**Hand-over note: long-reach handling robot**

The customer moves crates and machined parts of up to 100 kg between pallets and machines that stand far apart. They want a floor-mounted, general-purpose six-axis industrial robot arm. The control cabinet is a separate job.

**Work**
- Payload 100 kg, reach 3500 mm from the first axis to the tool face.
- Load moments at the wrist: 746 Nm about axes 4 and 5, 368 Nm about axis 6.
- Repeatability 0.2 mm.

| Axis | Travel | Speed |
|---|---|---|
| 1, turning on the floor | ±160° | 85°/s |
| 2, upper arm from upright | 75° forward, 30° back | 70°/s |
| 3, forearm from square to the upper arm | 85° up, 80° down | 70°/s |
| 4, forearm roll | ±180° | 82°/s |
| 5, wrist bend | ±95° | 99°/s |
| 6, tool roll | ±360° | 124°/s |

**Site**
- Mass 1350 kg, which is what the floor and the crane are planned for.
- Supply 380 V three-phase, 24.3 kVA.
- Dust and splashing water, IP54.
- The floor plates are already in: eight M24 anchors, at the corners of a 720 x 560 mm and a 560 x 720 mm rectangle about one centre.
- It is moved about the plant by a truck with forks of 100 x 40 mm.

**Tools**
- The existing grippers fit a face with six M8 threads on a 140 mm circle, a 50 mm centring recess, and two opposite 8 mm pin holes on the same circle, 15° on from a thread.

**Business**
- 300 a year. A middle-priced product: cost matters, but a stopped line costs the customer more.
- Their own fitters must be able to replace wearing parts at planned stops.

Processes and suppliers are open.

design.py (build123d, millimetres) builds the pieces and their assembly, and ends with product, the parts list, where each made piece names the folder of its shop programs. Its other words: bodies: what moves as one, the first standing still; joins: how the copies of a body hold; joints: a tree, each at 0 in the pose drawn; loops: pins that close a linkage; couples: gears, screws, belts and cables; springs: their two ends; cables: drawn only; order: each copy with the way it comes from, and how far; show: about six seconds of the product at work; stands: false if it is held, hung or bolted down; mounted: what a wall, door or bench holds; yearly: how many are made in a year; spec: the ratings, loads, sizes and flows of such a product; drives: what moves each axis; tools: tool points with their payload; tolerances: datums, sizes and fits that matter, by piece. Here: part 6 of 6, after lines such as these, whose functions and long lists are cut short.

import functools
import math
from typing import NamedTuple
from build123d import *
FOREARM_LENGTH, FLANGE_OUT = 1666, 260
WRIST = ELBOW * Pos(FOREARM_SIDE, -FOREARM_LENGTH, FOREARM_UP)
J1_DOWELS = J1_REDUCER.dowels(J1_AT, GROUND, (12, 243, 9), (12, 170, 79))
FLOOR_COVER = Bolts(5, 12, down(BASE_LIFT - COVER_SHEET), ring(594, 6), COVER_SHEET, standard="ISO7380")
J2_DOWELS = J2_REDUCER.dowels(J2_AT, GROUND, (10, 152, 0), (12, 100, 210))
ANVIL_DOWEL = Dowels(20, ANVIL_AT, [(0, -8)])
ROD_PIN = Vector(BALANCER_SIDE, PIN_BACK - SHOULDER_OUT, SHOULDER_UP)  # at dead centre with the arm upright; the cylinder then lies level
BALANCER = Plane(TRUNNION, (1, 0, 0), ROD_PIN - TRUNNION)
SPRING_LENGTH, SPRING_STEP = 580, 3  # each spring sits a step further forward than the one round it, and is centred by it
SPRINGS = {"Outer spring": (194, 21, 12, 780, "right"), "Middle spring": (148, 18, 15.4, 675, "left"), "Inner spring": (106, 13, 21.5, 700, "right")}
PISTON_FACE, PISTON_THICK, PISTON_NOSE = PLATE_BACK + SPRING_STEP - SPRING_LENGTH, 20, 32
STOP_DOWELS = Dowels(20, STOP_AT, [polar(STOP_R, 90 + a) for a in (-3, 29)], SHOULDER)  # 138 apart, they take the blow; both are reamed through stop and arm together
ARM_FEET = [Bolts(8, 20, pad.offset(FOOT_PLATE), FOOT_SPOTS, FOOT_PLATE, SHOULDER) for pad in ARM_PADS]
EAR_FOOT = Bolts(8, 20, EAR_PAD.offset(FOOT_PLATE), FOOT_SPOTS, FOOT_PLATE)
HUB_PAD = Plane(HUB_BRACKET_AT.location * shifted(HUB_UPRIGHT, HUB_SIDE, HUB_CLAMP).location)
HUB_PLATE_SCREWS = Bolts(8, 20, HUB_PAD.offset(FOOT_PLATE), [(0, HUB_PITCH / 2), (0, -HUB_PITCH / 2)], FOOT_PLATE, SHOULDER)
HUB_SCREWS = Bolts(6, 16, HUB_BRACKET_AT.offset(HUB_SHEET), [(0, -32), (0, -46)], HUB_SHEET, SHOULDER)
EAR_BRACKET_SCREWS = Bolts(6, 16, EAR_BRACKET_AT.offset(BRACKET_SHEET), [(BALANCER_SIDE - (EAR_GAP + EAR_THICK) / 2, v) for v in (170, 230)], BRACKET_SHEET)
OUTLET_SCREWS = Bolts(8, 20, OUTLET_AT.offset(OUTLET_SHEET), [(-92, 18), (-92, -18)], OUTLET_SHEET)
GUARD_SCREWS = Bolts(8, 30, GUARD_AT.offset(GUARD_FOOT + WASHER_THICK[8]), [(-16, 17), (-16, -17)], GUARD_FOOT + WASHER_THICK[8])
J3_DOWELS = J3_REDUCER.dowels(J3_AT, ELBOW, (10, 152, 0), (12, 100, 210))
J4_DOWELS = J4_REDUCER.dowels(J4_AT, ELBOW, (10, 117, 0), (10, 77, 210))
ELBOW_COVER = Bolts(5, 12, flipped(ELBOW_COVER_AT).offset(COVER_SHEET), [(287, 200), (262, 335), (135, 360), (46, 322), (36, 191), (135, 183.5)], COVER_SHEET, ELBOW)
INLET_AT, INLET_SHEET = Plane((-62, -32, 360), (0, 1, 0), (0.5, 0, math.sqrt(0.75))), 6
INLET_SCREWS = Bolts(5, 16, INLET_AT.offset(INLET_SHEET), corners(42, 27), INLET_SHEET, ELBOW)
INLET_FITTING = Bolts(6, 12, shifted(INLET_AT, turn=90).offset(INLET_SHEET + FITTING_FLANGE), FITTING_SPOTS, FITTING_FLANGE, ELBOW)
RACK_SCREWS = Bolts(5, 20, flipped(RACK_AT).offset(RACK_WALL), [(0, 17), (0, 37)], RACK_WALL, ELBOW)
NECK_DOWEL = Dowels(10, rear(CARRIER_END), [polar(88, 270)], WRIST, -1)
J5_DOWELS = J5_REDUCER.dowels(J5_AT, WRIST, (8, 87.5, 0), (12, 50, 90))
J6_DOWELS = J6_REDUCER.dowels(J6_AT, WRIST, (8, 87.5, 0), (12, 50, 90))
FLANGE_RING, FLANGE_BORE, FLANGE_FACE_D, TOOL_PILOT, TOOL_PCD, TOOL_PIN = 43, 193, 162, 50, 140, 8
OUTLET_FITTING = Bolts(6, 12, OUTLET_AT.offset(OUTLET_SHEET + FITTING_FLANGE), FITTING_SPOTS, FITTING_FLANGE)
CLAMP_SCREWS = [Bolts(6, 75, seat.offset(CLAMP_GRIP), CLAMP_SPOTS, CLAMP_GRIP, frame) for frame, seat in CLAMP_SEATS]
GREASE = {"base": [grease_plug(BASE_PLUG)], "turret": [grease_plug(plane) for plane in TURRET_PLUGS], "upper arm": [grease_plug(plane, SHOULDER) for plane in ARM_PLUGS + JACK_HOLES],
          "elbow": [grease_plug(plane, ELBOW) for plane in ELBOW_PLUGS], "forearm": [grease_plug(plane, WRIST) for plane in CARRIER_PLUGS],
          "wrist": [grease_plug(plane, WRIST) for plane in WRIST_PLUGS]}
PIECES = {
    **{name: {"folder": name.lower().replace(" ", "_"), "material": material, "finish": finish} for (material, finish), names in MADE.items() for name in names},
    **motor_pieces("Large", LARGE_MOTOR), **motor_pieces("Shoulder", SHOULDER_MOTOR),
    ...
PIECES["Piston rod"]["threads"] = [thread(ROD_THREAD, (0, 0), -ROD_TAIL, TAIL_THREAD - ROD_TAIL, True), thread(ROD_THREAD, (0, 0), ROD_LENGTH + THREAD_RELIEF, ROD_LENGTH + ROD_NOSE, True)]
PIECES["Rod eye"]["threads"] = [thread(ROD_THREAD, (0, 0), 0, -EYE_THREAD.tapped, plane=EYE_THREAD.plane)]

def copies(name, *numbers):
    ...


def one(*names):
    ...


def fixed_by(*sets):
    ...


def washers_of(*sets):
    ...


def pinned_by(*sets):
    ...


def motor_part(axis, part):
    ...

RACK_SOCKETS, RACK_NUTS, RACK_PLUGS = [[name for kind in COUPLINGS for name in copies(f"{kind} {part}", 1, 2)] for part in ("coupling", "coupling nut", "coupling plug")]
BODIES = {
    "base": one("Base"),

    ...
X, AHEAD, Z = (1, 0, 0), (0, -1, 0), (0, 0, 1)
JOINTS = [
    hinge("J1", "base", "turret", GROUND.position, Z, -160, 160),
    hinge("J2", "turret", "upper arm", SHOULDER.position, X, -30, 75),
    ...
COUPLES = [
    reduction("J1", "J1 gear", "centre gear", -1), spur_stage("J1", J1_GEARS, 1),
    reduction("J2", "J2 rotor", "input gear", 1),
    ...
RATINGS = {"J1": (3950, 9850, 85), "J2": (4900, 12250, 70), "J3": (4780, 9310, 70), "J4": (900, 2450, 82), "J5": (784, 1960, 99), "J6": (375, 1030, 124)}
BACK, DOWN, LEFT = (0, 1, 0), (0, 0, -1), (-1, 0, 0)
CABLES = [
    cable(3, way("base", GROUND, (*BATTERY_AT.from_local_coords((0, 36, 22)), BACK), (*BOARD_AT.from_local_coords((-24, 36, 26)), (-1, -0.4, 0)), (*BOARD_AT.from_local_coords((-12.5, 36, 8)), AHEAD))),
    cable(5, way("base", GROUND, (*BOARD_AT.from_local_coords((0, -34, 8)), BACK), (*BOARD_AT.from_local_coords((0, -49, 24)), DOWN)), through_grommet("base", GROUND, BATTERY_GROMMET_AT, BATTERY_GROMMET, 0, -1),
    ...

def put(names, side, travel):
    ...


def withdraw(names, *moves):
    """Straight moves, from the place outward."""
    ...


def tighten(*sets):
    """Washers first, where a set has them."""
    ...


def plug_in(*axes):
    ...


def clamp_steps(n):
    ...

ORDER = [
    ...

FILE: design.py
    put(one("Harness gland"), DOWN, 45), {"put": one("Harness wrap"), "in_place": "wound"}, put(["Clamp saddle-4"], Z, 60), put(["Clamp cap-4"], AHEAD, 30),
    *[withdraw(names, (0, -90, 0), (0, 0, 500)) for names in (washers_of(CLAMP_SCREWS[3]), fixed_by(CLAMP_SCREWS[3]))],
    # The lined clamp is closed with J1 at 0 and the leads untwisted, each pushed 2 down into the wrap for slack.
    put(one("Ear bracket"), Z, 20), *tighten(EAR_BRACKET_SCREWS),
    put(["Clamp saddle-5"], Z, 60), put(one("Harness liner"), AHEAD, 30), put(["Clamp cap-5"], AHEAD, 30), *tighten(CLAMP_SCREWS[4]),
    put(copies("Clamp foot", 1, 2) + one("Conduit ring", "Hub bracket", "Outlet plate", "Conduit guard"), X, 20), put(one("Inlet plate"), INLET_AT.z_dir, 20),
    *tighten(*ARM_FEET, EAR_FOOT, HUB_SCREWS, OUTLET_SCREWS, GUARD_SCREWS, INLET_SCREWS), put(one("Hub plate"), HUB_PAD.z_dir, 20), *tighten(HUB_PLATE_SCREWS),
    put(one("Elbow fitting"), X, 20), put(one("Straight fitting"), INLET_AT.z_dir, 20), *tighten(OUTLET_FITTING, INLET_FITTING), *[step for n in (1, 2, 3) for step in clamp_steps(n)],
    # The couplings are joined by hand in the open box. The plain cover then goes on over J3's two leads, which are plugged in last.
    put(one("Coupling rack"), BACK, 70), *tighten(RACK_SCREWS),
    *[withdraw(names, (0, 0, lift), (0, 60, 0)) for names, lift in ((RACK_SOCKETS, -19), (RACK_NUTS, 16), (RACK_PLUGS, 13))],
    put(one("Elbow cover"), BACK, 10), *tighten(ELBOW_COVER), put(one("Grommet"), BACK, 10), *plug_in("J3"),
    put(one("Floor cover"), DOWN, 20), *tighten(FLOOR_COVER), *tighten(*[plug for plugs in GREASE.values() for plug in plugs]),
]

DOWELLED = {"Base": J1_DOWELS[:1], "Turret": [J1_DOWELS[1], J2_DOWELS[0], ANVIL_DOWEL], "Upper arm": [J2_DOWELS[1], J3_DOWELS[1], STOP_DOWELS], "Elbow housing": [J3_DOWELS[0], J4_DOWELS[1]],
            "Forearm tube": [J4_DOWELS[0], NECK_DOWEL], "Wrist carrier": J5_DOWELS[:1], "Wrist housing": [J5_DOWELS[1], J6_DOWELS[0]], "Tool flange": J6_DOWELS[1:]}

product = {
    "name": "Six-axis industrial robot arm, 100 kg at 3500 mm",
    "yearly": 300,
    "pieces": PIECES,
    "bodies": BODIES,
    "joins": [*[[name, "Balancer shell-1", "weld"] for name in one("Balancer cap", "Balancer flange") + copies("Trunnion boss", 1, 2)],
              *[[*pair, "press"] for pair in (one("J1 sleeve", "Base"), one("J4 sleeve", "Forearm tube"), one("Eye bush", "Rod eye"),
                                              one("Rod gland", "Balancer plate"), one("Guide bush", "Rod gland"), one("Rod wiper", "Rod gland"),
                                              *[(name, f"{piece}-1") for piece, sets in DOWELLED.items() for name in pinned_by(*sets)],
                                              one("J1 sleeve seal", "Turret"), one("J4 sleeve seal", "Elbow housing"), one("J5 shaft seal", "Wrist carrier"),
                                              *zip(copies("Trunnion bush", 1, 2), copies("Trunnion boss", 1, 2)), *[(name, "Connector plate-1") for name in copies("Stand-off", 1, 2, 3, 4)])],
              [*one("Harness gland", "J1 sleeve"), "clamp"], [*one("Harness wrap", "Harness gland"), "rests"],
              *[[*one(*pair), "snap"] for pair in (("Grommet", "Elbow cover"), ("Wrist grommet", "Lead bracket"), ("Battery grommet", "Connector plate"))]],
    "joints": JOINTS,
    "loops": [{"between": ["balancer rod", "upper arm"], "at": list(ROD_PIN), "axis": list(X)}],
    "couples": COUPLES,
    "springs": [{"copy": name, "from": ["balancer rod", list(BALANCER.offset(level).origin)], "to": ["balancer", list(BALANCER.offset(level + SPRING_LENGTH).origin)]}
                for k, name in enumerate(one(*SPRINGS)) for level in [PISTON_FACE + k * SPRING_STEP]],
    "drives": [{"joint": axis, "by": [motor_part(axis, "stator"), motor_part(axis, "rotor")], "rated": rated, "peak": peak, "speed": speed, "brake": True}
               for axis, (rated, peak, speed) in RATINGS.items()],
    "tools": [{"on": "Tool flange-1", "at": list(WRIST.position + Vector(0, -FLANGE_OUT, 0)), "payload_kg": 100}],
    "cables": CABLES,
    "order": ORDER,
    "show": [{"move": {"J1": 50, "J2": 40, "J3": 10, "J5": 40}, "seconds": 1.4},
             {"move": {"J2": 10, "J3": -15, "J5": 90, "J6": 90}, "seconds": 1},
             {"move": {"J1": -110, "J4": 90, "J5": 45, "J6": -90}, "seconds": 2},
             {"move": {"J2": 40, "J3": 10, "J4": 0, "J5": 40, "J6": 0}, "seconds": 1.2},
             {"move": {"J1": 0, "J2": 0, "J3": 0, "J5": 0}, "seconds": 1.4}],
    "stands": False,
    "mounted": ["Base-1"],
    "tolerances": {"together": [["Upper arm", "Shoulder stop"]]},
    # The watts are the supply's 24.3 kVA. IP54 is that of the motors, plugs, couplings, grease rooms and belt room; the base's cable room is open through J1 and drains
    "spec": {"grams": 1350000, "volts": 380, "watts": 24300, "ip": 54, "mates": [["Tool flange-1", f"PCD {TOOL_PCD}"]],
             "loads": [{"on": "Tool flange-1", "newtons": 981, "way": list(DOWN)},
                       *[{"joint": axis, "newton_metres": torque} for axis, torque in (("J4", 746), ("J5", 746), ("J6", 368))]]},
}
